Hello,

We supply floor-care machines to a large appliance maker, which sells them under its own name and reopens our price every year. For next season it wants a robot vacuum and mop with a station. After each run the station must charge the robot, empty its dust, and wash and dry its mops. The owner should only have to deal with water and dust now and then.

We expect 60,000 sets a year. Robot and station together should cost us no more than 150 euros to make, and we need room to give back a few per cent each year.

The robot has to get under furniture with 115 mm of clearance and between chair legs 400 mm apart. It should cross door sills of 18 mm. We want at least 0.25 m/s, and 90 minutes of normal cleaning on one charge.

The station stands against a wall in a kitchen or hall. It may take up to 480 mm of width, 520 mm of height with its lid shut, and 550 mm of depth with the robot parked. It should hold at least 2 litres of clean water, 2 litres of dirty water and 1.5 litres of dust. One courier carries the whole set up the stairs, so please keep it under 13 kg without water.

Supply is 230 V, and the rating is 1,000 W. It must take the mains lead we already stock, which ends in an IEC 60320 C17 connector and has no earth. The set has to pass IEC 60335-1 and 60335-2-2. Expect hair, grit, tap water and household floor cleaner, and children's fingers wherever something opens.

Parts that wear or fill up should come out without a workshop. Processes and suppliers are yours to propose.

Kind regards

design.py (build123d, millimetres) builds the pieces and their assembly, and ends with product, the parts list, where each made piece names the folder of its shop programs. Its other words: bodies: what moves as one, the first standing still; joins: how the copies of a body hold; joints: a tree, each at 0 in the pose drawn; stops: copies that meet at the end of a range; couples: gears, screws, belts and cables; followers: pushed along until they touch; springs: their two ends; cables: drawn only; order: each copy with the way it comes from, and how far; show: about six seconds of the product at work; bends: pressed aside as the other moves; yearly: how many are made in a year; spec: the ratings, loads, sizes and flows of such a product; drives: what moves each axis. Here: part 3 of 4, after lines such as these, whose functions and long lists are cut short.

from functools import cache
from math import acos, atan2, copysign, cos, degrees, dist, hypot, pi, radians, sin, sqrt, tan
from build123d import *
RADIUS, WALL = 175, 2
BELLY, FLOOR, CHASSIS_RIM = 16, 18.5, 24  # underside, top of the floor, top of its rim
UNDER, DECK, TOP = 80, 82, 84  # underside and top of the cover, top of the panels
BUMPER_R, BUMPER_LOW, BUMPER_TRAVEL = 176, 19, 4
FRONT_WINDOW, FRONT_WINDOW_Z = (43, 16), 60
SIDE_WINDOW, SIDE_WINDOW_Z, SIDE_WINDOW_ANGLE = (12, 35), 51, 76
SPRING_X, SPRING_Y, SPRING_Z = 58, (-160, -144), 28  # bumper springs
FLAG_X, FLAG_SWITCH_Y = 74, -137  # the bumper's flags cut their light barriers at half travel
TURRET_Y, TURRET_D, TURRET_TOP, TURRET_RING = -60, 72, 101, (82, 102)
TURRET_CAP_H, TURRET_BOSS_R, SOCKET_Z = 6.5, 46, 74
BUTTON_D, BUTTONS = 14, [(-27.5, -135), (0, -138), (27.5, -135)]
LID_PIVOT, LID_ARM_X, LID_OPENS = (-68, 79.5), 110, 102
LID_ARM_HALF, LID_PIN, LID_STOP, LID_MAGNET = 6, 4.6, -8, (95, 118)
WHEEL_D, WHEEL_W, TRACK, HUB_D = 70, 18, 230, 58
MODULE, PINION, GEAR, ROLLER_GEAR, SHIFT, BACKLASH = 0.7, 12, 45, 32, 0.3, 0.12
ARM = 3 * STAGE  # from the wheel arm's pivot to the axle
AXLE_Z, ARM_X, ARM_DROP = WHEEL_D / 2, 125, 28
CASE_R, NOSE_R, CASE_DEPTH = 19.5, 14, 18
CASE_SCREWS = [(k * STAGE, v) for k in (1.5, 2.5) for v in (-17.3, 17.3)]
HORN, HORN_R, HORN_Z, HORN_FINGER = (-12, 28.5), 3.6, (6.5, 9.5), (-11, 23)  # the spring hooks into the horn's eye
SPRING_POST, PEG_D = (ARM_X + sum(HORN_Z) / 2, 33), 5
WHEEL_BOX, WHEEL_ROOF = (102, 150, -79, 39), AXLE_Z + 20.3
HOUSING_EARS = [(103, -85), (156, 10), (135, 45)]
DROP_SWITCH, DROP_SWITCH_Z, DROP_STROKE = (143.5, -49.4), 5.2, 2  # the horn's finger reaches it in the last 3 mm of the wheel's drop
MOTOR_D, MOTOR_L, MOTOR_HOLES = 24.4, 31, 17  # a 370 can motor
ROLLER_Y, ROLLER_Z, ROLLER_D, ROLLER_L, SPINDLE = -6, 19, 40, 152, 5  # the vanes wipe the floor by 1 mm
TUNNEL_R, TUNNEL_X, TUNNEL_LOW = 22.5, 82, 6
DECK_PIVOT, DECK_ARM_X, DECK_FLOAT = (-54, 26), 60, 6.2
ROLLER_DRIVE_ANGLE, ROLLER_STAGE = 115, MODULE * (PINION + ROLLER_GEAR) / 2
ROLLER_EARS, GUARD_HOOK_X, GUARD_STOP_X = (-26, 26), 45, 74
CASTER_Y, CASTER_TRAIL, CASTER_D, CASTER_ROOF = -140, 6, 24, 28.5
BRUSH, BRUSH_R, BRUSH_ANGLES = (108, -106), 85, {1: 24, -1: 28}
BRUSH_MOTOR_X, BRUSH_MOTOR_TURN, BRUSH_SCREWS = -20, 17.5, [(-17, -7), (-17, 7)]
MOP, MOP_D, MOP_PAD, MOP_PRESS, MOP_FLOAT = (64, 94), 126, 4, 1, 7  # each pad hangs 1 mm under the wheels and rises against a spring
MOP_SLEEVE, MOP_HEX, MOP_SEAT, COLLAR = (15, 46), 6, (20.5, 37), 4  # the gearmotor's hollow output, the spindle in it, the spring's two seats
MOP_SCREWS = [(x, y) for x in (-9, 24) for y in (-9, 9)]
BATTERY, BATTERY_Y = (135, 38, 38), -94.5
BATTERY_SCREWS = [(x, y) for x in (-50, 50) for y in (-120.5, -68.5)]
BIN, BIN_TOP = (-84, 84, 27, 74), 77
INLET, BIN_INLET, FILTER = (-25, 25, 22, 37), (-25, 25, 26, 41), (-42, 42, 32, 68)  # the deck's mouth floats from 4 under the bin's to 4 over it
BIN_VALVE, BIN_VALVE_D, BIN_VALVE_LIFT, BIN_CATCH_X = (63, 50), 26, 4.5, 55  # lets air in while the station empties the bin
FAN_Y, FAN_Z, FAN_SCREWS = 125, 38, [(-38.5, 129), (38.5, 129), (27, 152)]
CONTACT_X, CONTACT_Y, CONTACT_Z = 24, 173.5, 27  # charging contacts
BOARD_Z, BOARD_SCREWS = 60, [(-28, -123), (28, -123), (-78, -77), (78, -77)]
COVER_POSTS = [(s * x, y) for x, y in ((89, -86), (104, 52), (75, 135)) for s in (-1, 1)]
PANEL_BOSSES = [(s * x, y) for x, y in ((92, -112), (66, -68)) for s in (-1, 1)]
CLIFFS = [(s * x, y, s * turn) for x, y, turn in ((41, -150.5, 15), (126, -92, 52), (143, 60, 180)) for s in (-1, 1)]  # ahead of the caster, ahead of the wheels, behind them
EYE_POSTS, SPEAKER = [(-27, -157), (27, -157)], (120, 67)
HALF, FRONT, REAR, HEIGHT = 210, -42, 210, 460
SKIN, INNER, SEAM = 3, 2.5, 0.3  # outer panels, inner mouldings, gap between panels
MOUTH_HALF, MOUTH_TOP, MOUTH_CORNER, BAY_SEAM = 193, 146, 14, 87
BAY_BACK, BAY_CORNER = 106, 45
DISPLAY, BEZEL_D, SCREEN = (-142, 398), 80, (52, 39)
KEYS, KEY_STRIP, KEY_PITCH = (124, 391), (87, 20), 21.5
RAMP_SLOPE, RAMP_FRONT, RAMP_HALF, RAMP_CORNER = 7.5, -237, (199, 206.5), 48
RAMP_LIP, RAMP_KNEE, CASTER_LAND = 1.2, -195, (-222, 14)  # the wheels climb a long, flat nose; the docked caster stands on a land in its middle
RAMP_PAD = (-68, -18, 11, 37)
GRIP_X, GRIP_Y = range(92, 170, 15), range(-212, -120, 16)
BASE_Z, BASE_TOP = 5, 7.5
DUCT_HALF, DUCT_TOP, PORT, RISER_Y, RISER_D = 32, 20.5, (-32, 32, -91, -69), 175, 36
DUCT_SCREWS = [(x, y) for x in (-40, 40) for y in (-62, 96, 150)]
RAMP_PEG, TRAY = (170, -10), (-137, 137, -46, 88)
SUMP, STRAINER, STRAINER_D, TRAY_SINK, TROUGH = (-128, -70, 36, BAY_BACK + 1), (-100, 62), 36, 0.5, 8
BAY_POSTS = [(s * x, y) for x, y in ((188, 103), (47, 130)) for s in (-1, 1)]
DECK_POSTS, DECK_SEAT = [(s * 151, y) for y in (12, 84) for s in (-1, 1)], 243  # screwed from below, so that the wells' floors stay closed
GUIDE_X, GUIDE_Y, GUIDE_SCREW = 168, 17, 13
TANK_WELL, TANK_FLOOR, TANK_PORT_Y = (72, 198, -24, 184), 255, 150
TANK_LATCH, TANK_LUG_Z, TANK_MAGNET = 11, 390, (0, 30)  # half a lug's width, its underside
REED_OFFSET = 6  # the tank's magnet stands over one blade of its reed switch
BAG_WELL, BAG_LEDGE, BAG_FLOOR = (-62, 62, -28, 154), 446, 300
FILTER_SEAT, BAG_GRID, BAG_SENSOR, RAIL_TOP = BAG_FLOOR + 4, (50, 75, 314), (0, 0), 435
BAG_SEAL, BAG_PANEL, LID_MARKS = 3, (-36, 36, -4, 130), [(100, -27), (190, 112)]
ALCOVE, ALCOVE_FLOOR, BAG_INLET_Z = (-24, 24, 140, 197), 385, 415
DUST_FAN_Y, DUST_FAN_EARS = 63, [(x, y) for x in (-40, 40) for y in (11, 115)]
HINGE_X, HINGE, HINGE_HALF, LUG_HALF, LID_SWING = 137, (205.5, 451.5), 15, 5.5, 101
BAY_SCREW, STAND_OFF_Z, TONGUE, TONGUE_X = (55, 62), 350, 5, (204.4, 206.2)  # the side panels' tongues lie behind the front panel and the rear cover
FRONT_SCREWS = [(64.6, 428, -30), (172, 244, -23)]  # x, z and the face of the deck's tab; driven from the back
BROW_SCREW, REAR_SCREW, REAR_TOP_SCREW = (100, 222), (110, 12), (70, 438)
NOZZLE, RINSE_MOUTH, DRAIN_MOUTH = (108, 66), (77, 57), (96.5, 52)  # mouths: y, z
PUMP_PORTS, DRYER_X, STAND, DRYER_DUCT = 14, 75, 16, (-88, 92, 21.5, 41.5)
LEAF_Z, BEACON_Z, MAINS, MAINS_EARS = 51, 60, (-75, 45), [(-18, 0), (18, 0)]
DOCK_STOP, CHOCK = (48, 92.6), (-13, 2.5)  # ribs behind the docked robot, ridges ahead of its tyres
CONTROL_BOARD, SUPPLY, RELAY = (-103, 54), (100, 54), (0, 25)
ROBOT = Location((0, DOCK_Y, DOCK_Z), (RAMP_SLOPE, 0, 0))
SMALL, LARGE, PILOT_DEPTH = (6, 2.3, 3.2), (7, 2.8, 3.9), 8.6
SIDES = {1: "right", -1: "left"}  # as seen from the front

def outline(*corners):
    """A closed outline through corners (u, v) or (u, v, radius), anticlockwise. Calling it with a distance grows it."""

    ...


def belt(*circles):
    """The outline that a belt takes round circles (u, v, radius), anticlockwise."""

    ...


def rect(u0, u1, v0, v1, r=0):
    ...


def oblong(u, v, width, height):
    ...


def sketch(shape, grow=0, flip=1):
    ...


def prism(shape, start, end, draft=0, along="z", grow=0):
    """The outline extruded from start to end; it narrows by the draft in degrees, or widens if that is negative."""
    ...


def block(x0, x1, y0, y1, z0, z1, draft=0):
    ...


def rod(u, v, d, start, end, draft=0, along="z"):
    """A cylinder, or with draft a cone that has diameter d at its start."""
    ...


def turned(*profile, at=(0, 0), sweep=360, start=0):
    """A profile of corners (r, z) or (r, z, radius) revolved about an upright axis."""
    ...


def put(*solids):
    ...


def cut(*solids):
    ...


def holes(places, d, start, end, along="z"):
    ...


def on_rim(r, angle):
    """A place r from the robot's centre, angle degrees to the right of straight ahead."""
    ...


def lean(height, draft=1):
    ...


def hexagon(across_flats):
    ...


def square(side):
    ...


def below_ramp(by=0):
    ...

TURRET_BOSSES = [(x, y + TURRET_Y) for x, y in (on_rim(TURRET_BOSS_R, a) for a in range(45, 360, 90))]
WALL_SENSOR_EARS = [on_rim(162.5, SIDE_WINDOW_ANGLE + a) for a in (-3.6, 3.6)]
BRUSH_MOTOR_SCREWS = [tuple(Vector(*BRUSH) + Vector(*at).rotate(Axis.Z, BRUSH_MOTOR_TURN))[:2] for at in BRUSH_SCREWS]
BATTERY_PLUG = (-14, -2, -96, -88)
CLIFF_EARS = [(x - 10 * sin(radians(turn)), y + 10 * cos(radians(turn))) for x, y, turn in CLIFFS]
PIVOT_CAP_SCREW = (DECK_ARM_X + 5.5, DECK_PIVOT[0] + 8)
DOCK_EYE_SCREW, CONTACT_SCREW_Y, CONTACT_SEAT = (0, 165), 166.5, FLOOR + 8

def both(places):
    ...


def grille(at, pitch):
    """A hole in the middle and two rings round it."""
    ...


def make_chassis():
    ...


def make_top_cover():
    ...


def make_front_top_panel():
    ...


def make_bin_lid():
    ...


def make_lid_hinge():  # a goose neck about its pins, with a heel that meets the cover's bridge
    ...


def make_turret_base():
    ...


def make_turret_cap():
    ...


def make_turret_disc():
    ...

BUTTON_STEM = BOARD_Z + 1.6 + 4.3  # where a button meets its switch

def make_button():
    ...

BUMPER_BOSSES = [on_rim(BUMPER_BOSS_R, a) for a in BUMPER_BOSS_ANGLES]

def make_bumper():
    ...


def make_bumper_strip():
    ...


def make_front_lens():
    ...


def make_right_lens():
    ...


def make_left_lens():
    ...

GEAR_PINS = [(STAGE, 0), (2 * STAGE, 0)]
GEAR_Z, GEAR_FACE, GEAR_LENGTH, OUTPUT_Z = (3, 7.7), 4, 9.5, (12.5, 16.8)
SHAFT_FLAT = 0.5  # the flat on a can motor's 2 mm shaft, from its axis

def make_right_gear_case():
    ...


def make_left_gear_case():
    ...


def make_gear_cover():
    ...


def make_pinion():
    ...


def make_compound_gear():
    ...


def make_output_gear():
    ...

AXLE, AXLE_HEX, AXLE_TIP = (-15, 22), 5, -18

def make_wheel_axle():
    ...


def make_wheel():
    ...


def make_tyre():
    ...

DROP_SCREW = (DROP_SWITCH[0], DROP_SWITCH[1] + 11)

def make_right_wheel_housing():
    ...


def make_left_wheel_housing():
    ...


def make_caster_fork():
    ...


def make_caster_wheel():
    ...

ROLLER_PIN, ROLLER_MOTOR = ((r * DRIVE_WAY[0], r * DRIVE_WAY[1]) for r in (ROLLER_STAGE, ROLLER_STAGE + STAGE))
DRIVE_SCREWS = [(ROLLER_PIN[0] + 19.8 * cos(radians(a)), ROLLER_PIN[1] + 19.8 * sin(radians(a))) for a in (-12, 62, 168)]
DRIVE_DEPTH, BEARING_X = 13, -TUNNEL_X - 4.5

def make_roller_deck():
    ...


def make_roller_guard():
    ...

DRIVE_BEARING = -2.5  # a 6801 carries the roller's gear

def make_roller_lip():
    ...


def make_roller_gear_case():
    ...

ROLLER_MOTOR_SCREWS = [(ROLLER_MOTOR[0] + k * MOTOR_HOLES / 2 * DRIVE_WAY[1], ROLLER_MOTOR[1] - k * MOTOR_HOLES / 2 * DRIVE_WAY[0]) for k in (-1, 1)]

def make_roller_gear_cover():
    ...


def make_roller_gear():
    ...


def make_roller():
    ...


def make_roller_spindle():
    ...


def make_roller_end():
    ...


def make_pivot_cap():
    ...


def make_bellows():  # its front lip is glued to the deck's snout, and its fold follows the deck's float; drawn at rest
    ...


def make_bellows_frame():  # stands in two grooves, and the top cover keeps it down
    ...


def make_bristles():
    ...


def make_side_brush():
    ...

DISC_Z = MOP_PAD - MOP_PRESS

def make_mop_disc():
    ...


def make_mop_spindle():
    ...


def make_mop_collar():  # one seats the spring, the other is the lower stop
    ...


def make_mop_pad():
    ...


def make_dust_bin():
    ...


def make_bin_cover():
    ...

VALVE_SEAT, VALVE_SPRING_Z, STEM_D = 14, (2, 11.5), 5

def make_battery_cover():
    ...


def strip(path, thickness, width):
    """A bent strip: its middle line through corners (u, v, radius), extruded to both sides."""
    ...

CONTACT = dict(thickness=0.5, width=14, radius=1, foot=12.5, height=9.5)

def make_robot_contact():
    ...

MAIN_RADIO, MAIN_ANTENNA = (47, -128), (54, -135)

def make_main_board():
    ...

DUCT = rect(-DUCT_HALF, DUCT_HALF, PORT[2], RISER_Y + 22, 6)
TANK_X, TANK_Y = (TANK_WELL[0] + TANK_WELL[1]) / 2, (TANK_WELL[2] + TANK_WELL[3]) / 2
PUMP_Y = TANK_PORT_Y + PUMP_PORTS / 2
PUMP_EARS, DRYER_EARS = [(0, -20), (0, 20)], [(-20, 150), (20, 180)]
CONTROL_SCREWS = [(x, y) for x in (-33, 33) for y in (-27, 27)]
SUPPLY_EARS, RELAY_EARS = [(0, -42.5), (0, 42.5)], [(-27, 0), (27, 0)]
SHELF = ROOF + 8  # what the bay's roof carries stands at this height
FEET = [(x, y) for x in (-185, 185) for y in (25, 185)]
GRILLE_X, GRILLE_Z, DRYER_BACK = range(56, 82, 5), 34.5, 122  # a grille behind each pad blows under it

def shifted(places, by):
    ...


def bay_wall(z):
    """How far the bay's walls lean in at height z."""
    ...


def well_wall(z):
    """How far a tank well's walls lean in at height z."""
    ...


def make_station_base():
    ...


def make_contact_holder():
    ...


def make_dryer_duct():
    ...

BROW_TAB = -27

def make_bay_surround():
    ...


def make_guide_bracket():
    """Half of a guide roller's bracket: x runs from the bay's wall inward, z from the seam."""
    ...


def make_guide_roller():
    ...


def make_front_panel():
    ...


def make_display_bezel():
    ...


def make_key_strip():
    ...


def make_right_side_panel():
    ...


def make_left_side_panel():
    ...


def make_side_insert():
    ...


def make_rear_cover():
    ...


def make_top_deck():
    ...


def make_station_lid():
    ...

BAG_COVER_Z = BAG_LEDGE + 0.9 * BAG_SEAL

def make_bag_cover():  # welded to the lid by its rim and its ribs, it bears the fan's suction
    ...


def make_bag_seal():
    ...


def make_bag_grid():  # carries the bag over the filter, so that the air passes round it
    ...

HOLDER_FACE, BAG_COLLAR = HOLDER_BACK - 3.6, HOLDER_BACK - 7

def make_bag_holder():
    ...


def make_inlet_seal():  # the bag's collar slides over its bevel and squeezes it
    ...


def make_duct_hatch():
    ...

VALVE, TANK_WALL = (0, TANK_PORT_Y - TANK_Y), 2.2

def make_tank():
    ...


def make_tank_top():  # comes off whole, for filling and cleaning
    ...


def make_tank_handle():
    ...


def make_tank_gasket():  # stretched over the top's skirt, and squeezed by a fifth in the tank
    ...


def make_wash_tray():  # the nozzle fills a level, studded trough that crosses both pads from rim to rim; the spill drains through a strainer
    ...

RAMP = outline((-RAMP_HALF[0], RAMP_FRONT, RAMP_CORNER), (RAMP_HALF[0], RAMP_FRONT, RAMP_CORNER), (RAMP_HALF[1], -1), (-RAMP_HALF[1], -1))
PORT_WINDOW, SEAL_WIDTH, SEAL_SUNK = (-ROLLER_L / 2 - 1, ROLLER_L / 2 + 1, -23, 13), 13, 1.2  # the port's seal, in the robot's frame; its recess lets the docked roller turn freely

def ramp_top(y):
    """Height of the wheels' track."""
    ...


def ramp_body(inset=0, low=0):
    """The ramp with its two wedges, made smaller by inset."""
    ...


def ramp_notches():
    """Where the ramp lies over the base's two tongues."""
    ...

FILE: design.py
@cache
def make_ramp():
    with BuildPart() as ramp:
        put(ramp_body())
        cut(ramp_body(INNER))
        ribs = [block(x - 0.7, x + 0.7, RAMP_FRONT + 14, -2 if abs(x) > 140 else TRAY[2] - 4 if abs(x) > 50 else -112, 0, 45, -0.5) for x in (-152, -115, -60, 0, 60, 115, 152)]
        under_track = prism(outline((RAMP_FRONT, -20), (10, -20), *[(y, ramp_top(y) - 1) for y in (10, RAMP_KNEE, RAMP_FRONT)]), -230, 230, along="x")
        put(*[s for rib in ribs + [rod(x, y, 6.2, 3, 45, -1) for x, y in both([RAMP_PEG])] for s in (rib & under_track).solids()])
        cut(*[s for x, y in both([RAMP_PEG]) for s in (rod(x, y, 3.2, 3, 45, 0.5) & below_ramp(INNER)).solids()])
        cut(prism(rect(TRAY[0], TRAY[1], TRAY[2], 30, 12), 0, 60, grow=0.5), prism(rect(*PORT, 6), 0, 60, grow=2.8))
        cut(*ramp_notches(), ROBOT * prism(rect(*PORT_WINDOW, 3), -SEAL_SUNK, 1, -10, grow=SEAL_WIDTH + 0.1))
        chock = outline((CHOCK[0] - 19.6, -1), (CHOCK[0] + 8.4, -1), (*CHOCK, 1))
        put(*[ROBOT * (prism(chock, x - 14, x + 14, along="x") & block(x - 12, x + 12, -50, 10, -1, 4, 20)).solid() for x in (-TRACK / 2, TRACK / 2)])
        put(*[prism(oblong(s * (GRIP_X[0] + GRIP_X[-1]) / 2, y + 8, GRIP_X[-1] - GRIP_X[0] + 6, 2), ramp_top(y + 8) - 1, ramp_top(y + 8) + 0.6, 10) for s in SIDES for y in GRIP_Y])  # tread for the wheels
        put(*[rod(s * x, y, 3, ramp_top(y) - 1, ramp_top(y) + 0.6, 10) for s in SIDES for x in GRIP_X for y in GRIP_Y])
        groove = prism(rect(*RAMP_PAD, 4), -220, 220, along="x", grow=0.5) - prism(rect(*RAMP_PAD, 4), -220, 220, along="x", grow=-0.5)
        cut(*(groove - prism(RAMP, 0, 70, 1, grow=-0.7)).solids())  # outline of the release pads
    return ramp.part


@cache
def make_duct_cover():
    with BuildPart() as cover:
        put(prism(DUCT, BASE_Z - WALL, BASE_Z, grow=4), prism(DUCT, BASE_Z, BASE_Z + 1.5, grow=-0.2), *[prism(belt((x, y, 4.5), (x * 0.7, y, 4.5)), BASE_Z - WALL, BASE_Z) for x, y in DUCT_SCREWS])
        cut(prism(DUCT, BASE_Z, BASE_Z + 1.5, grow=-1.7))
        holes(DUCT_SCREWS, SMALL[2], 0, BASE_Z)
    return cover.part


@cache
def make_port_seal():  # sunk into the ramp and bevelled, so that the mops ride over it
    window, crest = rect(*PORT_WINDOW, 3), TUNNEL_LOW - WALL + 0.5
    with BuildPart() as seal:
        put(prism(window, -SEAL_SUNK, 0, grow=SEAL_WIDTH))
        loft([Pos(0, 0, z) * sketch(window, grow) for z, grow in ((0, SEAL_WIDTH), (crest, 3))], ruled=True)
        cut(prism(window, -SEAL_SUNK, crest))
    return seal.part


RISER_LENGTH = ALCOVE_FLOOR - INNER - DUCT_TOP


@cache
def make_riser():
    with BuildPart() as riser:
        with BuildSketch():
            Circle(RISER_D / 2)
            Circle(RISER_D / 2 - 2, mode=Mode.SUBTRACT)
        extrude(amount=RISER_LENGTH)
    return riser.part


FAN_CUP, DUST_MOTOR = (186, BAG_FLOOR - 11.5), (196, 260, BAG_FLOOR - 5)
SHROUD_R, SHROUD_CORNER, FAN_BEAD_Z = 53, 6, -10  # the suction motor's shroud; the gasket's bead, from the shroud's top


@cache
def make_fan_housing():
    low, top = FAN_CUP
    ears = shifted(DUST_FAN_EARS, (0, -DUST_FAN_Y))
    with BuildPart() as housing:
        put(rod(0, 0, 116, top, low, 1), *[prism(belt((x, y, 5), (x * 0.8, y * 0.8, 8)), top - INNER, top) for x, y in ears])
        cut(rod(0, 0, 116 - 2 * INNER, top, low + INNER, 1))
        put(turned((34.9, low + 1), (36.9, low + 1), (36.8, low + 8), (35.1, low + 8)))  # centres the rubber mount
        holes(ears, LARGE[2], top - INNER, top)
        holes([(0, 0), *[on_rim(46, a) for a in range(0, 360, 20)]], 11, low, low + INNER)
    return housing.part


RINGS = {"fan mount": (70, 44, 8), "exhaust filter": (106, 74, 10), "motor filter": (90, 0, 3)}  # outside, inside, thickness


def flat_ring(outside, inside, thickness):
    with BuildPart() as ring:
        with BuildSketch():
            Circle(outside / 2)
            if inside:
                Circle(inside / 2, mode=Mode.SUBTRACT)
        extrude(amount=thickness)
    return ring.part


def make_fan_gasket():  # caps the motor: its face seals the intake, and its bead the housing, so that all air leaves through the exhaust filter
    eye, skirt, crest, low = 23.5, SHROUD_R + 1.8, SHROUD_R + 3.1, FAN_BEAD_Z - 4
    bead = [(skirt, low), (crest, FAN_BEAD_Z - 0.3), (crest, FAN_BEAD_Z), (skirt, FAN_BEAD_Z + 1)]
    with BuildPart() as gasket:
        put(turned((eye, 0), (SHROUD_R, 0, SHROUD_CORNER), (SHROUD_R, low), *bead, (skirt, 3, SHROUD_CORNER + 2), (eye, 3)))
    return gasket.part


def make_fan_mount():
    return flat_ring(*RINGS["fan mount"])


def make_exhaust_filter():
    return flat_ring(*RINGS["exhaust filter"])


def make_motor_filter():
    return flat_ring(*RINGS["motor filter"])


LEAF = dict(thickness=0.4, width=8, radius=2, free=7, path=[(-0.2, -10), (-0.2, 7), (-12.6, 32), (-8, 38)])  # from its screw: y, z; bent 7 degrees further than it sits, which is 3 mm and 1.4 N


@cache
def make_charging_leaf():
    t, (a, b, c, d) = LEAF["thickness"], LEAF["path"]
    with BuildPart() as leaf:
        put(strip([a, (*b, LEAF["radius"] + t / 2), (*c, LEAF["radius"] + t / 2), d], t, LEAF["width"]))
        holes([(0, 0)], SMALL[2], -1, 1, "y")
    return leaf.part


CONTROL_SIZE, CONTROL_RADIO, CONTROL_ANTENNA = (76, 64), (-26, -6), (-120, 271)
CONTROL_SOCKETS = {"left pump": (-25, 26), "right pump": (-17, 26), "dryer": (-8, 26), "charge": (1.5, 26), "beacon": (11.5, 26), "right level": (22, 26), "supply": (31, -6)}
CONTROL_SOCKETS |= {"display": (-19, -26), "keys": (-1, -26), "left level": (12, -26), "relay": (22, -26), "sump level": (31, 17), "bag": (31, 9), "tank": (31, -16)}


@cache
def make_control_board():
    with BuildPart() as board:
        with BuildSketch():
            RectangleRounded(*CONTROL_SIZE, 2)
        extrude(amount=1.6)
        holes(CONTROL_SCREWS, 3.2, 0, 1.6)
    return board.part


ARM_SPRING, BUMPER_SPRING = dict(wire=0.9, outer=7.5, active_coils=50, free_length=55), dict(wire=0.5, outer=7, active_coils=7, free_length=20)
MOP_SPRING, VALVE_SPRING = dict(wire=0.5, outer=8.4, active_coils=5, free_length=27), dict(wire=0.55, outer=9, active_coils=4, free_length=14.5)
ARM_SPRING_Y = (HORN[0] + HORN_R - ARM - 0.1, SPRING_POST[1] - PEG_D / 2 + 0.1)
ARM_SPRING_LENGTH = ARM_SPRING_Y[1] - ARM_SPRING_Y[0]


def make_arm_spring():  # 20 N, which is 9.5 N at the tyre, and still 7.7 N when it has dropped; coils and hooks are drawn as a tube
    return flat_ring(ARM_SPRING["outer"], ARM_SPRING["outer"] - 2 * ARM_SPRING["wire"], ARM_SPRING_LENGTH)


def make_bumper_spring():  # 1.3 N at rest, 2.6 N pushed in; the coils are drawn as a tube
    return flat_ring(BUMPER_SPRING["outer"], BUMPER_SPRING["outer"] - 2 * BUMPER_SPRING["wire"], SPRING_Y[1] - SPRING_Y[0])


def make_mop_spring():  # 2.3 N at rest, 3.9 N pushed up; the coils are drawn as a tube
    return flat_ring(MOP_SPRING["outer"], MOP_SPRING["outer"] - 2 * MOP_SPRING["wire"], MOP_SEAT[1] - MOP_SEAT[0])


def make_valve_spring():  # 1.7 N shut; the coils are drawn as a tube
    return flat_ring(VALVE_SPRING["outer"], VALVE_SPRING["outer"] - 2 * VALVE_SPRING["wire"], VALVE_SPRING_Z[1] - VALVE_SPRING_Z[0])


# ---------------------------------------------------- Bought parts, all
def bought(solids, less=()):
    with BuildPart() as part:
        put(*solids)
        if less:
            cut(*less)
    return part.part


def pan_screw(d, length, head, height, point):
    return bought([turned((0, -length), (d / 2 - point * 0.45, -length), (d / 2, point - length), (d / 2, 0), (head / 2, 0), (head / 2, height / 2), (head / 3, height), (0, height))], [block(-w, w, -n, n, height, height - 1.2) for w, n in ((head / 4, 0.3), (0.3, head / 4))])


def dowel(length, grip=None):
    """A 3 mm pin; grip is the stretch that is grooved or knurled."""
    return bought([turned((0, 0), (1.2, 0), (1.5, 0.3), (1.5, length - 0.3), (1.2, length), (0, length)), *([rod(0, 0, 3.08, *grip)] if grip else [])])


def make_bush():
    return bought([turned((3.02, 0), (4, 0), (4, 4), (6, 4), (6, 5), (3.02, 5))])


def make_tank_valve():
    return bought([turned((3.25, 0), (9.5, 0), (9.5, 1.5), (8.2, 1.5), (8.2, 7.5), (8.7, 7.5), (7.9, 9), (3.25, 9))])


def make_hose_clamp():
    return bought([rod(0, 0, 10.2, 0, 5), block(4.6, 9, -1.5, 1.5, 0.5, 4.5)], [rod(0, 0, 8.8, 0, 5)])


def ear(at, root, z, hole=SMALL[2], thickness=WALL):
    """A flat screw lug from root to at."""
    return (prism(belt((*at, hole), (*root, hole)), z, z + thickness) - rod(*at, hole, z, z + thickness)).solid()


MOTOR_TAPS = [(0, -MOTOR_HOLES / 2), (0, MOTOR_HOLES / 2)]


def can_motor(encoder):
    board = [rod(0, 0, 23, -MOTOR_L, -MOTOR_L - 1.6)] * encoder
    return bought([rod(0, 0, MOTOR_D, 0, -MOTOR_L), rod(0, 0, 6.4, 0, 1.8), *board], [rod(0, 0, 2.06, 2, -40), *[rod(u, v, 3, 0, -4.5) for u, v in MOTOR_TAPS]])


def make_wheel_motor_shaft():
    return bought([rod(0, 0, 2, -37, 7.4), rod(0, 0, 14, -37, -33.5)], [block(SHAFT_FLAT, 2, -2, 2, 2.7, 8)])


def make_roller_motor_shaft():
    return bought([rod(0, 0, 2, -30, 12.6)], [block(SHAFT_FLAT, 2, -2, 2, 8, 13)])


def make_brush_motor():
    solids = [prism(belt((0, 0, 9.5), (BRUSH_MOTOR_X, 0, 13.5)), FLOOR, 32), rod(BRUSH_MOTOR_X, 0, MOTOR_D, 32, 58), rod(0, 0, 10.7, BELLY, FLOOR)]
    return bought(solids, [rod(0, 0, 7.1, BELLY, 30), *[rod(x, y, 3, FLOOR, FLOOR + 6) for x, y in BRUSH_SCREWS]])


def make_brush_shaft():
    return bought([rod(0, 0, 7, 14.5, 29.9), prism(square(6), 11, 14.5)], [rod(0, 0, 3, 11, 18)])


def make_mop_motor():
    solids = [prism(rect(-15, 31, -16, 16, 3), FLOOR, 43.5), rod(0, 31, MOTOR_D, 31, 31 + MOTOR_L, along="x"), rod(0, 0, 17, BELLY, FLOOR)]
    return bought(solids, [rod(0, 0, 14.1, BELLY, 44), *[rod(x, y, 3, FLOOR, FLOOR + 6) for x, y in MOP_SCREWS]])


def make_mop_shaft():
    return bought([rod(0, 0, 14, *MOP_SLEEVE)], [rod(0, 0, 11.2, MOP_SLEEVE[0], MOP_SEAT[1]), prism(hexagon(MOP_HEX + 0.15), *MOP_SLEEVE)])


def make_lidar():
    lugs = [ear((x, y - TURRET_Y), (x * 0.7, (y - TURRET_Y) * 0.7), SOCKET_Z - WALL) for x, y in TURRET_BOSSES]
    return bought([rod(0, 0, 72, 62, 78.5), rod(-18, 12, MOTOR_D, 50, 62), *lugs], [rod(0, 0, 30.1, 70, 78.5)])


def make_lidar_head():
    windows = [prism(oblong(0, 89, 16, 7.5), -40, -20, along="y").rotate(Axis.Z, 20), rod(0, 89, 7, -40, -20, along="y").rotate(Axis.Z, 70)]
    return bought([rod(0, 0, 58, 79, 96.5), rod(0, 0, 30, 70.1, 79)], windows)


def make_suction_fan():
    lugs = [ear((x, y - FAN_Y), (x * 0.7, (y - FAN_Y) * 0.7), FAN_Z) for x, y in FAN_SCREWS]
    solids = [rod(0, 0, 62, FAN_Z, 58), block(-31, -11, 0, 43, FAN_Z + 2, 58), rod(0, 0, 38, 58, 66), *lugs]
    return bought(solids, [rod(0, 0, 58, FAN_Z + 2, 56), block(-28.9, -13, 0, 44, FAN_Z + 4, 56), rod(0, 0, 28, FAN_Z, FAN_Z + 2), rod(0, 0, 3.06, 56, 64)])


def make_impeller():
    blades = [block(12, 25, -0.5, 0.5, FAN_Z + 4, 53).moved(Rot(0, 0, a) * Pos(0, 5, 0)) for a in range(0, 360, 40)]
    return bought([rod(0, 0, 52, 53, 54.5), rod(0, 0, 3, 54.5, 63.9), *blades])


def make_battery():
    top = BELLY + BATTERY[2]
    return bought([prism(rect(BATTERY_Y - BATTERY[1] / 2, BATTERY_Y + BATTERY[1] / 2, BELLY, top, 8), -BATTERY[0] / 2, BATTERY[0] / 2, along="x"), block(*BATTERY_PLUG, top, top + 5.5)])


def make_bin_filter():
    pleats = [block(x - 0.3, x + 0.3, -11, -1, FILTER[2] + 1, FILTER[3] - 1) for x in range(-36, 37, 4)]
    frame = prism(rect(*FILTER, 2), -12, 0, along="y", grow=0.03).fuse(prism(rect(*FILTER, 2), 0, 0.8, along="y", grow=3.5))  # the flange lies between bin and gasket
    return bought([(frame - prism(rect(*FILTER, 2), -12, 1, along="y", grow=-1.5)).solid(), *pleats])


def make_cliff_sensor():
    return bought([block(-7, 7, -4, 4, BELLY + 0.3, FLOOR), block(-8.5, 8.5, -5, 5, FLOOR, FLOOR + 10), ear((0, 10), (0, 3), FLOOR + 8)], [rod(x, 0, 4, BELLY, BELLY + 2) for x in (-3.5, 3.5)])


def make_light_barrier():
    return bought([block(-6, 6, -4, 4, FLOOR + 8, FLOOR + 10), ear((0, 8), (0, 2), FLOOR + 8), *[block(s * 2, s * 6, -3, 3, FLOOR + 10, 38) for s in SIDES]])


def make_obstacle_sensor():
    z = FRONT_WINDOW_Z
    return bought([block(-22, 22, -165, -156, z - 8, z + 8), *[ear((x, y), (x * 0.7, y - 2), z - 8) for x, y in EYE_POSTS]], [rod(x, z, 7, -165, -163, along="y") for x in (-13, 0, 13)])


def make_wall_sensor():
    lugs = [ear(on_rim(162.5, a), (0, -162), FLOOR + 8) for a in (-3.6, 3.6)]
    return bought([block(-5.5, 5.5, -165, -157.5, FLOOR + 8, 64), *lugs], [rod(0, SIDE_WINDOW_Z + z, 6, -165, -163, along="y") for z in (-9, 9)])


def make_docking_eye():
    return bought([block(-9, 9, 168.5, 173, CONTACT_SEAT, CONTACT_Z + 9), ear(DOCK_EYE_SCREW, (0, 169), CONTACT_SEAT)])


def make_drop_switch():
    return bought([block(-3.2, 3.2, -6.5, 6.5, WALL, 12), ear((0, 11), (0, 4), 10)], [rod(0, DROP_SWITCH_Z, 2.7, -6.5, -5, along="y"), rod(0, DROP_SWITCH_Z, 4.2, -5, -4 + DROP_STROKE, along="y")])


def make_drop_plunger():  # free while the wheel bears; pressed in 1.5 mm when the arm hangs on its stop
    return bought([rod(0, DROP_SWITCH_Z, 2.6, -9, -5, along="y"), rod(0, DROP_SWITCH_Z, 4, -5, -4, along="y")])


def make_tact_switch():
    return bought([block(-3, 3, -3, 3, 0, 3.5)], [rod(0, 0, 3.6, 2, 3.5)])


def make_dust_motor():
    low, neck, top = DUST_MOTOR
    return bought([turned((0, low - 5), (22.1, low - 5), (22.1, low), (36, low), (36, neck), (SHROUD_R, neck), (SHROUD_R, top, SHROUD_CORNER), (24.1, top), (24.1, top + 1.5), (0, top + 1.5))], [rod(0, 0, 36, top + 1.5, neck - 12), rod(0, neck - 12, 22, -40, 40, along="x")])


PUMP_TOP = 80


def make_pump():
    ports = [(0, -PUMP_PORTS / 2), (0, PUMP_PORTS / 2)]
    solids = [rod(0, 0, 27, STAND, PUMP_TOP), *[ear(at, (0, 0), STAND, LARGE[2], INNER) for at in PUMP_EARS], *[rod(x, y, 6.6, PUMP_TOP, PUMP_TOP + 11) for x, y in ports]]
    return bought(solids, [*[rod(x, y, 4, PUMP_TOP - 6, PUMP_TOP + 11) for x, y in ports], rod(0, 0, 20, PUMP_TOP - 10, PUMP_TOP - 5)])


def pipe(points, outside, inside, bend):
    with BuildPart() as tube:
        with BuildLine() as way:
            FilletPolyline(*points, radius=bend)
        with BuildSketch(Plane(points[0], z_dir=Vector(points[1]) - Vector(points[0]))):
            Circle(outside / 2)
            Circle(inside / 2, mode=Mode.SUBTRACT)
        sweep(path=way.wire())
    return tube.part


def make_elbow(mouth):
    z = NOZZLE[1]
    neck = rod(0, z, 7.9, BAY_BACK - 1, BAY_BACK + 3, along="y").fuse(rod(0, z, 13, BAY_BACK - 2, BAY_BACK - 0.27, along="y"))
    return bought([pipe([(0, BAY_BACK + 15, z), (0, mouth[0], z), (0, *mouth)], 6.6, 4, 6), (neck - rod(0, z, 5, 90, 120, along="y")).solid()])


def make_strainer():  # its mesh is drawn as holes
    return bought([rod(0, 0, STRAINER_D, 0, 1), block(-1, 1, -2, 2, 1, 8)], [rod(x, y, 4.5, 0, 1) for x, y in grille((0, 0), 6.2)[1:]])


def pump_hose(side):
    y = PUMP_Y + PUMP_PORTS / 2
    return pipe([(side * TANK_X, y, PUMP_TOP + 1), (side * TANK_X, y, 118), (side * NOZZLE[0], y, 118), (side * NOZZLE[0], y, NOZZLE[1]), (side * NOZZLE[0], BAY_BACK + 5, NOZZLE[1])], 9, 6, 13)


def make_dryer():
    low, high = DRYER_DUCT[2] + 0.5, DRYER_DUCT[3] - 0.5
    solids = [rod(165, low + 35, 70, -15, 15, along="x"), block(-15, 15, DRYER_BACK, 165, low, high), block(-15, 15, 145, 185, STAND, 24)]
    return bought([*solids, *[ear(at, (0, 165), STAND, LARGE[2], INNER) for at in DRYER_EARS]], [rod(165, low + 35, 60, -13, 13, along="x"), block(-13, 13, 100, 165, low + 2.5, high - 2.5), rod(165, low + 35, 44, -16, 0, along="x")])


def make_power_supply():
    return bought([prism(rect(-26, 26, -38, 38, 2), 0, 28), *[ear(at, (0, 0), 0, LARGE[2], INNER) for at in SUPPLY_EARS]])


def make_relay():
    return bought([prism(rect(-22, 22, -11, 11, 1), 0, 14), *[ear(at, (0, 0), 0, LARGE[2], INNER) for at in RELAY_EARS]])


def make_mains_inlet():  # IEC 60320 C18
    pins = [block(x - 1, x + 1, z - 2, z + 2, -15, 0) for x, z in ((-7, 3), (7, 3))]
    body = block(-13.5, 13.5, -15.5, 15.5, -22, 0).fuse(prism(rect(-22, 22, -17, 17, 4), 0, WALL))
    return bought([(body - block(-12.2, 12.2, -3.5, 12.8, -15, WALL)).solid(), *pins], [rod(x, y, SMALL[2], 0, WALL) for x, y in MAINS_EARS])


def make_display():
    return bought([block(-SCREEN[0] / 2 + 0.3, SCREEN[0] / 2 - 0.3, -SCREEN[1] / 2 + 0.3, SCREEN[1] / 2 - 0.3, 2.4, 3.9), block(-27.5, 27.5, -21, 21, 0, 2.4), block(-32, 32, -24, 24, -1.6, 0)])


def make_beacon():
    return bought([block(-11, 11, 4, 18, 0, 6), ear((0, 0), (0, 6), 0)], [rod(x, 11, 4, 4.5, 6) for x in (-6, 0, 6)])


def make_dust_bag():
    bag = rect(-50, 50, -16, 136, 14)
    return bought([prism(bag, BAG_GRID[2], 438), rod(0, BAG_INLET_Z, 38, 130, BAG_COLLAR, along="y")], [prism(bag, BAG_GRID[2] + 0.6, 437.4, grow=-0.6), rod(0, BAG_INLET_Z, 34, 128, 150, along="y")])


def make_bag_collar():
    top, faces = BAG_LEDGE - 1, (BAG_COLLAR, BAG_COLLAR + 1.8)
    card = [rect(-30, 30, BAG_INLET_Z - 24, RAIL_TOP + 1, 1), oblong(0, top - 6, 34, 12), *[rect(s * 21, s * 33, RAIL_TOP, top, 2) for s in SIDES]]  # a loop to pull it by, between two ears
    return bought([prism(shape, *faces, along="y") for shape in card], [rod(0, BAG_INLET_Z, 32, 130, 160, along="y"), prism(oblong(0, top - 6, 20, 5), 130, 160, along="y")])


# --------------------------------------------------------------------- Places
def facing(at, z, x=None):
    return (Plane(at, x_dir=x, z_dir=z) if x else Plane(at, z_dir=z)).location


ARMS = {s: ROBOT * facing((s * ARM_X, -ARM, AXLE_Z), (s, 0, 0), (0, 1, 0)) for s in SIDES}
WHEELS = {s: ARMS[s] * Pos(ARM, 0, TRACK / 2 - ARM_X) for s in SIDES}
DRIVE = ROBOT * facing((TUNNEL_X, ROLLER_Y, ROLLER_Z), (1, 0, 0), (0, 1, 0))
ROLLER = DRIVE * Pos(0, 0, -TUNNEL_X) * Rot(0, 0, ROLLER_DRIVE_ANGLE + 180 / ROLLER_GEAR)
ROLLER_CAN = DRIVE * Pos(*ROLLER_MOTOR) * Rot(0, 0, ROLLER_DRIVE_ANGLE + 180)
CASTER = ROBOT * Pos(0, CASTER_Y)
CASTER_AXLE = CASTER * facing((0, -CASTER_TRAIL, CASTER_D / 2), (1, 0, 0))
BRUSHES = {s: ROBOT * Pos(s * BRUSH[0], BRUSH[1]) for s in SIDES}
MOPS = {s: ROBOT * Pos(s * MOP[0], MOP[1]) * Rot(0, 0, 90 - 90 * s) for s in SIDES}
TURRET, FAN = ROBOT * Pos(0, TURRET_Y), ROBOT * Pos(0, FAN_Y)
TANKS = {s: Pos(s * TANK_X, TANK_Y) for s in SIDES}
VALVE_AXIS = ROBOT * Location((BIN_VALVE[0], BIN[3] - lean(BIN_TOP - BIN_VALVE[1], 0.5), BIN_VALVE[1]), (89.5, 0, 0))
TANK_SWITCH, SUMP_SENSOR = (TANK_MAGNET[0] - TANK_X, TANK_MAGNET[1] + TANK_Y + REED_OFFSET), (-105, BASE_TOP + 10.3)
BRACKETS = [facing((s * (MOUTH_HALF - 0.15), GUIDE_Y, BAY_SEAM), (0, 0, up), (-s, 0, 0)) for s in SIDES for up in (-1, 1)]
BACK_WALL = lambda z: BAY_BACK - bay_wall(z)
X, Y, Z = Vector(1, 0, 0), Vector(0, 1, 0), Vector(0, 0, 1)
MAINS_INLET = facing((MAINS[0], REAR, MAINS[1]), Y, -X)
CLAMPS = {  # on the tank hose's two ends, then on the pump hose's
    s: [facing((s * TANK_X, y, z), Z, X * s) for y, z in ((TANK_PORT_Y, PUMP_TOP + 3), (TANK_PORT_Y, TANK_FLOOR - 12), (TANK_PORT_Y + PUMP_PORTS, PUMP_TOP + 3))] + [facing((s * NOZZLE[0], BAY_BACK + 7, NOZZLE[1]), Y, Z)]
    for s in SIDES
}


def point(frame, *at):
    return tuple((frame * Pos(*at)).position)


def way(frame, direction):
    return tuple((frame * Pos(direction)).position - frame.position)


def heads(frame, places, z, up=1):
    """Screws that bear at height z of a frame, driven from above or, with up = -1, from below."""
    return [frame * facing((*at, z), Z * up) for at in places]


# Every screw: job -> (kind, body, places)
STILL = Location()
SCREWS = {
    "wheel housings": ("Robot screw", "robot", heads(ROBOT, both(HOUSING_EARS), AXLE_Z + WALL)),
    "pivot caps": ("Robot screw", "robot", heads(ROBOT, both([PIVOT_CAP_SCREW]), DECK_PIVOT[1] + 2.7 + WALL)),
    "sensors": ("Robot screw", "robot", heads(ROBOT, [*CLIFF_EARS, *both([*WALL_SENSOR_EARS, (FLAG_X, FLAG_SWITCH_Y + 8)]), DOCK_EYE_SCREW], FLOOR + 8 + WALL)),
    "obstacle sensor": ("Robot screw", "robot", heads(ROBOT, EYE_POSTS, FRONT_WINDOW_Z - 8 + WALL)),
    "contacts": ("Robot screw", "robot", heads(ROBOT, both([(CONTACT_X, CONTACT_SCREW_Y)]), CONTACT_SEAT + CONTACT["thickness"])),
    "fan duct": ("Robot screw", "robot", heads(ROBOT, FAN_SCREWS, BELLY, -1)),
    "fan": ("Robot screw", "robot", heads(ROBOT, FAN_SCREWS, FAN_Z + WALL)),
    "main board": ("Robot screw", "robot", heads(ROBOT, BOARD_SCREWS, BOARD_Z + 1.6)),
    "lidar": ("Robot screw", "robot", heads(ROBOT, TURRET_BOSSES, SOCKET_Z - WALL, -1)),
    "front top panel": ("Robot screw", "robot", heads(ROBOT, PANEL_BOSSES, SOCKET_Z - WALL, -1)),
    "top cover": ("Robot screw", "robot", heads(ROBOT, COVER_POSTS, UNDER - 9 - WALL, -1)),
    "battery cover": ("Robot screw", "robot", heads(ROBOT, BATTERY_SCREWS, BELLY - WALL, -1)),
    "bumper strip": ("Robot screw", "bumper", heads(ROBOT, BUMPER_BOSSES, BUMPER_LOW - WALL, -1)),
    "caster": ("Robot screw", "caster", heads(CASTER, [(0, 0)], 40.8)),
    "roller case": ("Robot screw", "roller deck", heads(DRIVE, [(u, 0) for u in ROLLER_EARS], WALL)),
    "roller cover": ("Robot screw", "roller deck", heads(DRIVE, DRIVE_SCREWS, DRIVE_DEPTH + WALL)),
    "roller motor": ("Motor screw", "roller deck", heads(DRIVE, ROLLER_MOTOR_SCREWS, WALL)),
    "gearmotors": ("Motor screw", "robot", heads(ROBOT, both(BRUSH_MOTOR_SCREWS + shifted(MOP_SCREWS, MOP)), BELLY, -1)),
    "duct cover": ("Robot screw", "station", heads(STILL, DUCT_SCREWS, BASE_Z - WALL, -1)),
    "control board": ("Robot screw", "station", heads(STILL, shifted(CONTROL_SCREWS, CONTROL_BOARD), SHELF + 1.6)),
    "leaves": ("Robot screw", "station", [facing((s * CONTACT_X, BACK_WALL(LEAF_Z) - LEAF["thickness"], LEAF_Z), -Y) for s in SIDES]),
    "beacon": ("Robot screw", "station", [facing((0, BACK_WALL(BEACON_Z) - WALL, BEACON_Z), -Y)]),
    "bay": ("Station screw", "station", heads(STILL, BAY_POSTS, BAY_SEAM + INNER)),
    "pumps": ("Station screw", "station", heads(STILL, both(shifted(PUMP_EARS, (TANK_X, PUMP_Y))) + shifted(DRYER_EARS, (DRYER_X, 0)), STAND + INNER)),

    "supply": ("Station screw", "station", heads(STILL, shifted(SUPPLY_EARS, SUPPLY) + shifted(RELAY_EARS, RELAY), SHELF + INNER)),
    "fan housing": ("Station screw", "station", heads(STILL, DUST_FAN_EARS, FAN_CUP[1] - INNER, -1)),
    "deck": ("Station screw", "station", heads(STILL, DECK_POSTS, DECK_SEAT - INNER, -1)),
    "brow": ("Station screw", "station", [facing((x, BROW_TAB + 2.3, z), Y) for x, z in both([BROW_SCREW])]),
    "front panel": ("Station screw", "station", [facing((s * x, tab + INNER + 0.06, z), Y) for x, z, tab in FRONT_SCREWS for s in SIDES]),
    "rear cover": ("Cover screw", "station", [facing((x, REAR, z), Y) for x, z in both([REAR_SCREW, REAR_TOP_SCREW])]),
    "mains inlet": ("Robot screw", "station", heads(MAINS_INLET, MAINS_EARS, WALL)),
}
for s, side in SIDES.items():
    SCREWS |= {
        f"{side} gear cover": ("Robot screw", f"{side} arm", heads(ARMS[s], CASE_SCREWS, CASE_DEPTH + WALL)),
        f"{side} motor": ("Motor screw", f"{side} arm", heads(ARMS[s], MOTOR_TAPS, WALL)),
        f"{side} drop switch": ("Robot screw", "robot", heads(ROBOT, [(s * DROP_SCREW[0], DROP_SCREW[1])], WHEEL_ROOF + 12)),
        f"{side} brush": ("Motor screw", f"{side} brush", heads(BRUSHES[s], [(0, 0)], 9, -1)),
        f"{side} bracket": ("Robot screw", "station", [facing((s * (MOUTH_HALF + out), GUIDE_Y, BAY_SEAM + up * GUIDE_SCREW), X * s) for up, out in ((-1, 2.43), (1, 2.41))]),
        f"{side} panel's foot": ("Station screw", "station", [facing((s * (MOUTH_HALF - bay_wall(BAY_SCREW[1])), *BAY_SCREW), X * -s)]),
    }


def screw_places(kind):
    return [place for each, _, places in SCREWS.values() if each == kind for place in places]


def screw_names(job):
    kind, _, places = SCREWS[job]
    jobs = list(SCREWS)
    before = sum(len(SCREWS[other][2]) for other in jobs[: jobs.index(job)] if SCREWS[other][0] == kind)
    return [f"{kind}-{before + k + 1}" for k in range(len(places))]


if __name__ == "__main__":
    robot_screw, station_screw, motor_screw = pan_screw(2.9, 9.5, 5.5, 2.4, 2.3), pan_screw(3.5, 9.5, 6.6, 2.9, 2.8), pan_screw(3, 6, 5.6, 2.4, 0.4)
    cover_screw, pin_14, pin_18, hinge_pin, caster_pin = pan_screw(3.5, 13, 6.6, 2.9, 2.8), dowel(14), dowel(18), dowel(2 * HINGE_HALF, (10, 20)), dowel(24, (21.4, 23.7))
    wheel_motor, wheel_shaft, brush_motor, brush_shaft, mop_motor, mop_shaft = can_motor(True), make_wheel_motor_shaft(), make_brush_motor(), make_brush_shaft(), make_mop_motor(), make_mop_shaft()
    bush, washer, retainer, drop_plunger, clamp = make_bush(), flat_ring(7, 3.2, 0.5), flat_ring(11.5, AXLE_HEX - 0.12, 1), make_drop_plunger(), make_hose_clamp()
    magnet, foot = flat_ring(6, 0, 3), bought([rod(0, 0, 16, 0, -5, 14)])
    cliff_sensor, light_barrier, wall_sensor, drop_switch, tact_switch, plunger = make_cliff_sensor(), make_light_barrier(), make_wall_sensor(), make_drop_switch(), make_tact_switch(), flat_ring(3.5, 0, 2)
    pump, tank_hose, valve, level_sensor = make_pump(), flat_ring(9, 6, TANK_FLOOR - 4.5 - PUMP_TOP - 1), make_tank_valve(), bought([block(-10, 10, 0, 4, -14, 14)])
    arm_spring, bumper_spring, mop_spring, antenna = make_arm_spring(), make_bumper_spring(), make_mop_spring(), bought([block(-15, 15, -4, 4, 0, 0.4)])
    assembly = Compound(children=[
        STILL * make_station_base(),  # Station base-1
        STILL * make_duct_cover(),  # Duct cover-1
        *[Pos(x, y, BASE_Z) * foot for x, y in FEET],  # Foot
        STILL * make_ramp(),  # Ramp-1
        ROBOT * make_port_seal(),  # Port seal-1
        STILL * make_wash_tray(),  # Wash tray-1
        Pos(*STRAINER, DUCT_TOP + 1) * make_strainer(),  # Strainer-1
        STILL * make_bay_surround(),  # Bay surround-1
        *[place * make_guide_bracket() for place in BRACKETS],  # Guide bracket
        *[Pos(s * (GUIDE_X - 0.15), GUIDE_Y, BAY_SEAM) * make_guide_roller() for s in SIDES],  # Guide roller
        *[Pos(s * (GUIDE_X - 0.15), GUIDE_Y, BAY_SEAM - 9) * pin_18 for s in SIDES],  # Guide pin
        *[Location((s * CONTACT_X, BACK_WALL(LEAF_Z), LEAF_Z), (-0.5, 0, 0)) * make_charging_leaf() for s in SIDES],  # Charging leaf
        Location((0, BAY_BACK + 2.3 + bay_wall(LEAF_Z), LEAF_Z), (90.5, 0, 0)) * Rot(0, 180, 0) * make_contact_holder(),  # Contact holder-1
        Location((0, BACK_WALL(BEACON_Z), BEACON_Z), (89.5, 0, 0)) * make_beacon(),  # Beacon-1
        Pos(NOZZLE[0], 0) * make_elbow(RINSE_MOUTH),  # Rinse nozzle-1
        Pos(-NOZZLE[0], 0) * make_elbow(DRAIN_MOUTH),  # Drain pipe-1
        Pos(-NOZZLE[0], DRAIN_MOUTH[0], BASE_TOP + 2) * flat_ring(9, 6, 50),  # Suction hose-1
        *[place * clamp for s in SIDES for place in CLAMPS[s]],  # Hose clamp
        *[Pos(s * TANK_X, PUMP_Y) * pump for s in SIDES],  # Water pump
        *[Pos(s * TANK_X, TANK_PORT_Y, PUMP_TOP + 1) * tank_hose for s in SIDES],  # Tank hose
        STILL * pump_hose(1),  # Rinse hose-1
        STILL * pump_hose(-1),  # Drain hose-1
        Pos(DRYER_X, 0) * make_dryer(),  # Dryer-1
        STILL * make_dryer_duct(),  # Dryer duct-1
        Pos(0, RISER_Y, DUCT_TOP) * make_riser(),  # Riser-1
        Pos(*SUPPLY, SHELF) * make_power_supply(),  # Power supply-1
        Pos(*RELAY, SHELF) * make_relay(),  # Fan relay-1
        Pos(*CONTROL_BOARD, SHELF) * make_control_board(),  # Control board-1
        STILL * make_top_deck(),  # Top deck-1
        Pos(0, DUST_FAN_Y) * make_fan_housing(),  # Fan housing-1
        Pos(0, DUST_FAN_Y) * make_dust_motor(),  # Dust fan-1
        Pos(0, DUST_FAN_Y, DUST_MOTOR[2] - 0.25) * make_fan_gasket(),  # Fan gasket-1
        Pos(0, DUST_FAN_Y, FAN_CUP[0] + INNER) * make_fan_mount(),  # Fan mount-1
        Pos(0, DUST_FAN_Y, FAN_CUP[0] + INNER) * make_exhaust_filter(),  # Exhaust filter-1
        Pos(0, DUST_FAN_Y, FILTER_SEAT) * make_motor_filter(),  # Motor filter-1
        Pos(0, DUST_FAN_Y) * make_bag_grid(),  # Bag grid-1
        Pos(*BAG_SENSOR, BAG_FLOOR - INNER) * bought([block(-9, 9, -6, 6, -6, 0), rod(0, 0, 8, 0, 4)]),  # Bag sensor-1
        Pos(*TANK_SWITCH, TANK_FLOOR - INNER) * bought([block(-3, 3, -11.5, 11.5, -6, 0)]),  # Tank switch-1
        *[Location((s * 100, TANK_WELL[3] + INNER - well_wall(z), z), (-1, 0, 0)) * level_sensor for s, z in ((1, 275), (-1, 385))],  # Level sensor
        Location((SUMP_SENSOR[0], BAY_BACK + 2.3 + bay_wall(SUMP_SENSOR[1]), SUMP_SENSOR[1]), (0.5, 90, 0)) * level_sensor,  # Level sensor-3
        STILL * make_bag_holder(),  # Bag holder-1
        Location((0, HOLDER_FACE + lean(RAIL_TOP - BAG_INLET_Z, 0.5), BAG_INLET_Z), (90.5, 0, 0)) * make_inlet_seal(),  # Inlet seal-1
        STILL * make_duct_hatch(),  # Duct hatch-1
        STILL * make_dust_bag(),  # Dust bag-1
        STILL * make_bag_collar(),  # Bag collar-1
        TANKS[1] * make_tank(),  # Clean tank-1
        TANKS[1] * make_tank_top(),  # Clean tank top-1
        TANKS[1] * make_tank_handle(),  # Clean tank handle-1
        TANKS[-1] * make_tank(),  # Dirty tank-1
        TANKS[-1] * make_tank_top(),  # Dirty tank top-1
        TANKS[-1] * make_tank_handle(),  # Dirty tank handle-1
        *[TANKS[s] * make_tank_gasket() for s in SIDES],  # Tank gasket
        TANKS[-1] * Pos(*TANK_MAGNET, TANK_FLOOR + 0.2) * magnet,  # Tank magnet-1
        *[TANKS[s] * Pos(*VALVE, TANK_FLOOR) * valve for s in SIDES],  # Tank valve
        STILL * make_front_panel(),  # Front panel-1
        facing((DISPLAY[0], FRONT + 2, DISPLAY[1]), -Y, X) * make_display_bezel(),  # Display bezel-1
        facing((DISPLAY[0], FRONT + 4.5, DISPLAY[1]), -Y, X) * make_display(),  # Display-1
        facing((KEYS[0], FRONT + 1, KEYS[1]), -Y, X) * make_key_strip(),  # Key strip-1
        Pos(KEYS[0], FRONT + SKIN, KEYS[1]) * bought([block(-45, 45, 0, 2.5, -11, 11)]),  # Touch sensor-1
        facing((CONTROL_ANTENNA[0], FRONT + SKIN, CONTROL_ANTENNA[1]), Y, X) * antenna,  # Antenna-1
        STILL * make_right_side_panel(),  # Right side panel-1
        STILL * make_left_side_panel(),  # Left side panel-1
        STILL * make_side_insert(),  # Side insert-1
        STILL * make_rear_cover(),  # Rear cover-1
        MAINS_INLET * make_mains_inlet(),  # Mains inlet-1
        STILL * make_station_lid(),  # Station lid-1
        STILL * make_bag_cover(),  # Bag cover-1
        Pos(0, 0, BAG_COVER_Z - BAG_SEAL) * make_bag_seal(),  # Bag seal-1
        *[facing((s * HINGE_X - HINGE_HALF, *HINGE), X) * hinge_pin for s in SIDES],  # Hinge pin
        ROBOT * make_chassis(),  # Chassis-1
        ROBOT * make_top_cover(),  # Top cover-1
        ROBOT * make_front_top_panel(),  # Front top panel-1
        ROBOT * make_bin_lid(),  # Bin lid-1
        *[ROBOT * facing((s * LID_ARM_X, *LID_PIVOT), X, Y) * make_lid_hinge() for s in SIDES],  # Lid hinge
        *[ROBOT * Pos(x, y, DECK - 3.6) * magnet for x, y in both([LID_MAGNET])],  # Lid magnet
        *[ROBOT * Pos(x, y, DECK - 0.5) * washer for x, y in both([LID_MAGNET])],  # Lid keeper
        TURRET * make_turret_base(),  # Turret base-1
        TURRET * Pos(0, 0, TURRET_TOP) * make_turret_cap(),  # Turret cap-1
        TURRET * Pos(0, 0, TURRET_TOP - 0.5) * make_turret_disc(),  # Turret disc-1
        TURRET * make_lidar(),  # Lidar-1
        TURRET * make_lidar_head(),  # Lidar head-1
        *[ROBOT * Pos(x, y) * make_button() for x, y in BUTTONS],  # Button
        *[ROBOT * Pos(x, y, BOARD_Z + 1.6) * tact_switch for x, y in BUTTONS],  # Button switch
        *[ROBOT * Pos(x, y, BUTTON_STEM - 2) * plunger for x, y in BUTTONS],  # Switch plunger
        ROBOT * make_bumper(),  # Bumper-1
        ROBOT * make_bumper_strip(),  # Bumper strip-1
        ROBOT * make_front_lens(),  # Front lens-1
        ROBOT * make_right_lens(),  # Right lens-1
        ROBOT * make_left_lens(),  # Left lens-1
        *[ROBOT * facing((s * SPRING_X, SPRING_Y[0], SPRING_Z), Y) * bumper_spring for s in SIDES],  # Bumper spring
        *[ROBOT * Pos(s * FLAG_X, FLAG_SWITCH_Y) * light_barrier for s in SIDES],  # Bumper switch
        *[ROBOT * Pos(x, y) * Rot(0, 0, turn) * cliff_sensor for x, y, turn in CLIFFS],  # Cliff sensor
        *[ROBOT * Rot(0, 0, s * SIDE_WINDOW_ANGLE) * wall_sensor for s in SIDES],  # Wall sensor
        ROBOT * make_obstacle_sensor(),  # Obstacle sensor-1
        ROBOT * make_docking_eye(),  # Docking eye-1
        ROBOT * Pos(*SPEAKER, FLOOR) * flat_ring(20, 0, 5),  # Speaker-1
        *[ROBOT * Pos(s * CONTACT_X, CONTACT_SCREW_Y, CONTACT_SEAT) * make_robot_contact() for s in SIDES],  # Robot contact
        ROBOT * Pos(0, 0, BOARD_Z) * make_main_board(),  # Main board-1
        ROBOT * facing((*MAIN_ANTENNA, UNDER), -Z, X) * antenna,  # Antenna-2
        ROBOT * make_battery(),  # Battery-1
        ROBOT * make_battery_cover(),  # Battery cover-1
        ROBOT * make_right_wheel_housing(),  # Right wheel housing-1
        ROBOT * make_left_wheel_housing(),  # Left wheel housing-1
        ARMS[1] * make_right_gear_case(),  # Right gear case-1
        ARMS[-1] * make_left_gear_case(),  # Left gear case-1
        *[ARMS[s] * make_gear_cover() for s in SIDES],  # Gear cover
        *[ARMS[s] * wheel_motor for s in SIDES],  # Wheel motor
        *[ARMS[s] * wheel_shaft for s in SIDES],  # Wheel motor shaft
        *[ARMS[s] * Pos(0, 0, 2.8) * make_pinion() for s in SIDES],  # Pinion
        *[ARMS[s] * Pos(*at, z) * make_compound_gear() for s in SIDES for at, z in zip(GEAR_PINS, GEAR_Z)],  # Compound gear
        *[ARMS[s] * Pos(*at, 1) * pin_18 for s in SIDES for at in GEAR_PINS],  # Gear pin
        *[ARMS[s] * Pos(ARM, 0, OUTPUT_Z[0]) * make_output_gear() for s in SIDES],  # Output gear
        *[ARMS[s] * Pos(ARM, 0) * make_wheel_axle() for s in SIDES],  # Wheel axle
        *[ARMS[s] * Pos(ARM, 0) * bush for s in SIDES],  # Inner bush
        *[ARMS[s] * facing((ARM, 0, CASE_DEPTH + 4), -Z) * bush for s in SIDES],  # Outer bush
        *[WHEELS[s] * make_wheel() for s in SIDES],  # Wheel
        *[WHEELS[s] * make_tyre() for s in SIDES],  # Tyre
        *[ARMS[s] * Pos(ARM, 0, AXLE[0] - 1) * retainer for s in SIDES],  # Wheel retainer
        *[ROBOT * facing((s * SPRING_POST[0], ARM_SPRING_Y[0], AXLE_Z + HORN[1]), Y) * arm_spring for s in SIDES],  # Arm spring
        *[ROBOT * Pos(s * DROP_SWITCH[0], DROP_SWITCH[1], WHEEL_ROOF) * drop_switch for s in SIDES],  # Drop switch
        *[ROBOT * Pos(s * DROP_SWITCH[0], DROP_SWITCH[1], WHEEL_ROOF) * drop_plunger for s in SIDES],  # Drop plunger
        CASTER * make_caster_fork(),  # Caster fork-1
        CASTER_AXLE * make_caster_wheel(),  # Caster wheel-1
        CASTER_AXLE * Pos(0, 0, -12) * caster_pin,  # Caster pin-1
        CASTER * Pos(0, 0, 40.3) * washer,  # Caster washer-1
        ROBOT * make_roller_deck(),  # Roller deck-1
        ROBOT * make_roller_guard(),  # Roller guard-1
        ROBOT * make_roller_lip(),  # Roller lip-1
        ROBOT * make_bellows(),  # Bellows-1
        ROBOT * make_bellows_frame(),  # Bellows frame-1
        *[ROBOT * Pos(x, y, DECK_PIVOT[1] + 2.7) * make_pivot_cap() for x, y in both([PIVOT_CAP_SCREW])],  # Pivot cap
        DRIVE * make_roller_gear_case(),  # Roller gear case-1
        DRIVE * make_roller_gear_cover(),  # Roller gear cover-1
        ROLLER_CAN * can_motor(False),  # Roller motor-1
        ROLLER_CAN * make_roller_motor_shaft(),  # Roller motor shaft-1
        ROLLER_CAN * Pos(0, 0, 8.1) * make_pinion(),  # Pinion-3
        DRIVE * Pos(*ROLLER_PIN, 12.4) * Rot(0, 0, ROLLER_DRIVE_ANGLE + 180) * Rot(180, 0, 0) * make_compound_gear(),  # Compound gear-5
        DRIVE * Pos(*ROLLER_PIN, 0.9) * pin_14,  # Idler pin-1
        ROLLER * Pos(0, 0, TUNNEL_X) * make_roller_gear(),  # Roller gear-1
        DRIVE * Pos(0, 0, DRIVE_BEARING) * flat_ring(14.9, 12, 5),  # Drive bearing inner ring-1
        DRIVE * Pos(0, 0, DRIVE_BEARING) * flat_ring(21, 15, 5),  # Drive bearing outer ring-1
        ROLLER * make_roller(),  # Roller-1
        ROLLER * make_roller_spindle(),  # Roller spindle-1
        ROLLER * make_roller_end(),  # Roller end-1
        ROLLER * Pos(0, 0, BEARING_X) * flat_ring(8.2, 6, 5),  # Bearing inner ring-1
        ROLLER * Pos(0, 0, BEARING_X) * flat_ring(13, 8.3, 5),  # Bearing outer ring-1
        *[BRUSHES[s] * Rot(0, 0, 90 - s * (90 - BRUSH_MOTOR_TURN)) * brush_motor for s in SIDES],  # Brush motor
        *[BRUSHES[s] * Rot(0, 0, BRUSH_ANGLES[s]) * brush_shaft for s in SIDES],  # Brush shaft
        *[BRUSHES[s] * Rot(0, 0, BRUSH_ANGLES[s]) * make_side_brush() for s in SIDES],  # Side brush
        *[BRUSHES[s] * Rot(0, 0, BRUSH_ANGLES[s] + a) * make_bristles() for s in SIDES for a in (0, 120, 240)],  # Bristles
        *[MOPS[s] * mop_motor for s in SIDES],  # Mop motor
        *[MOPS[s] * mop_shaft for s in SIDES],  # Mop shaft
        *[MOPS[s] * make_mop_spindle() for s in SIDES],  # Mop spindle
        *[MOPS[s] * Pos(0, 0, z) * make_mop_collar() for s in SIDES for z in (MOP_SEAT[0] - COLLAR, MOP_SLEEVE[1])],  # Mop collar
        *[MOPS[s] * Pos(0, 0, MOP_SEAT[0]) * mop_spring for s in SIDES],  # Mop spring
        *[MOPS[s] * make_mop_disc() for s in SIDES],  # Mop disc
        *[MOPS[s] * Pos(0, 0, DISC_Z) * magnet for s in SIDES],  # Mop magnet
        *[MOPS[s] * Pos(0, 0, -MOP_PRESS) * make_mop_pad() for s in SIDES],  # Mop pad
        ROBOT * make_dust_bin(),  # Dust bin-1
        ROBOT * make_bin_cover(),  # Bin cover-1
        ROBOT * Location((0, BIN[3] - lean(BIN_TOP, 0.5), 0), (-0.5, 0, 0)) * make_bin_filter(),  # Bin filter-1
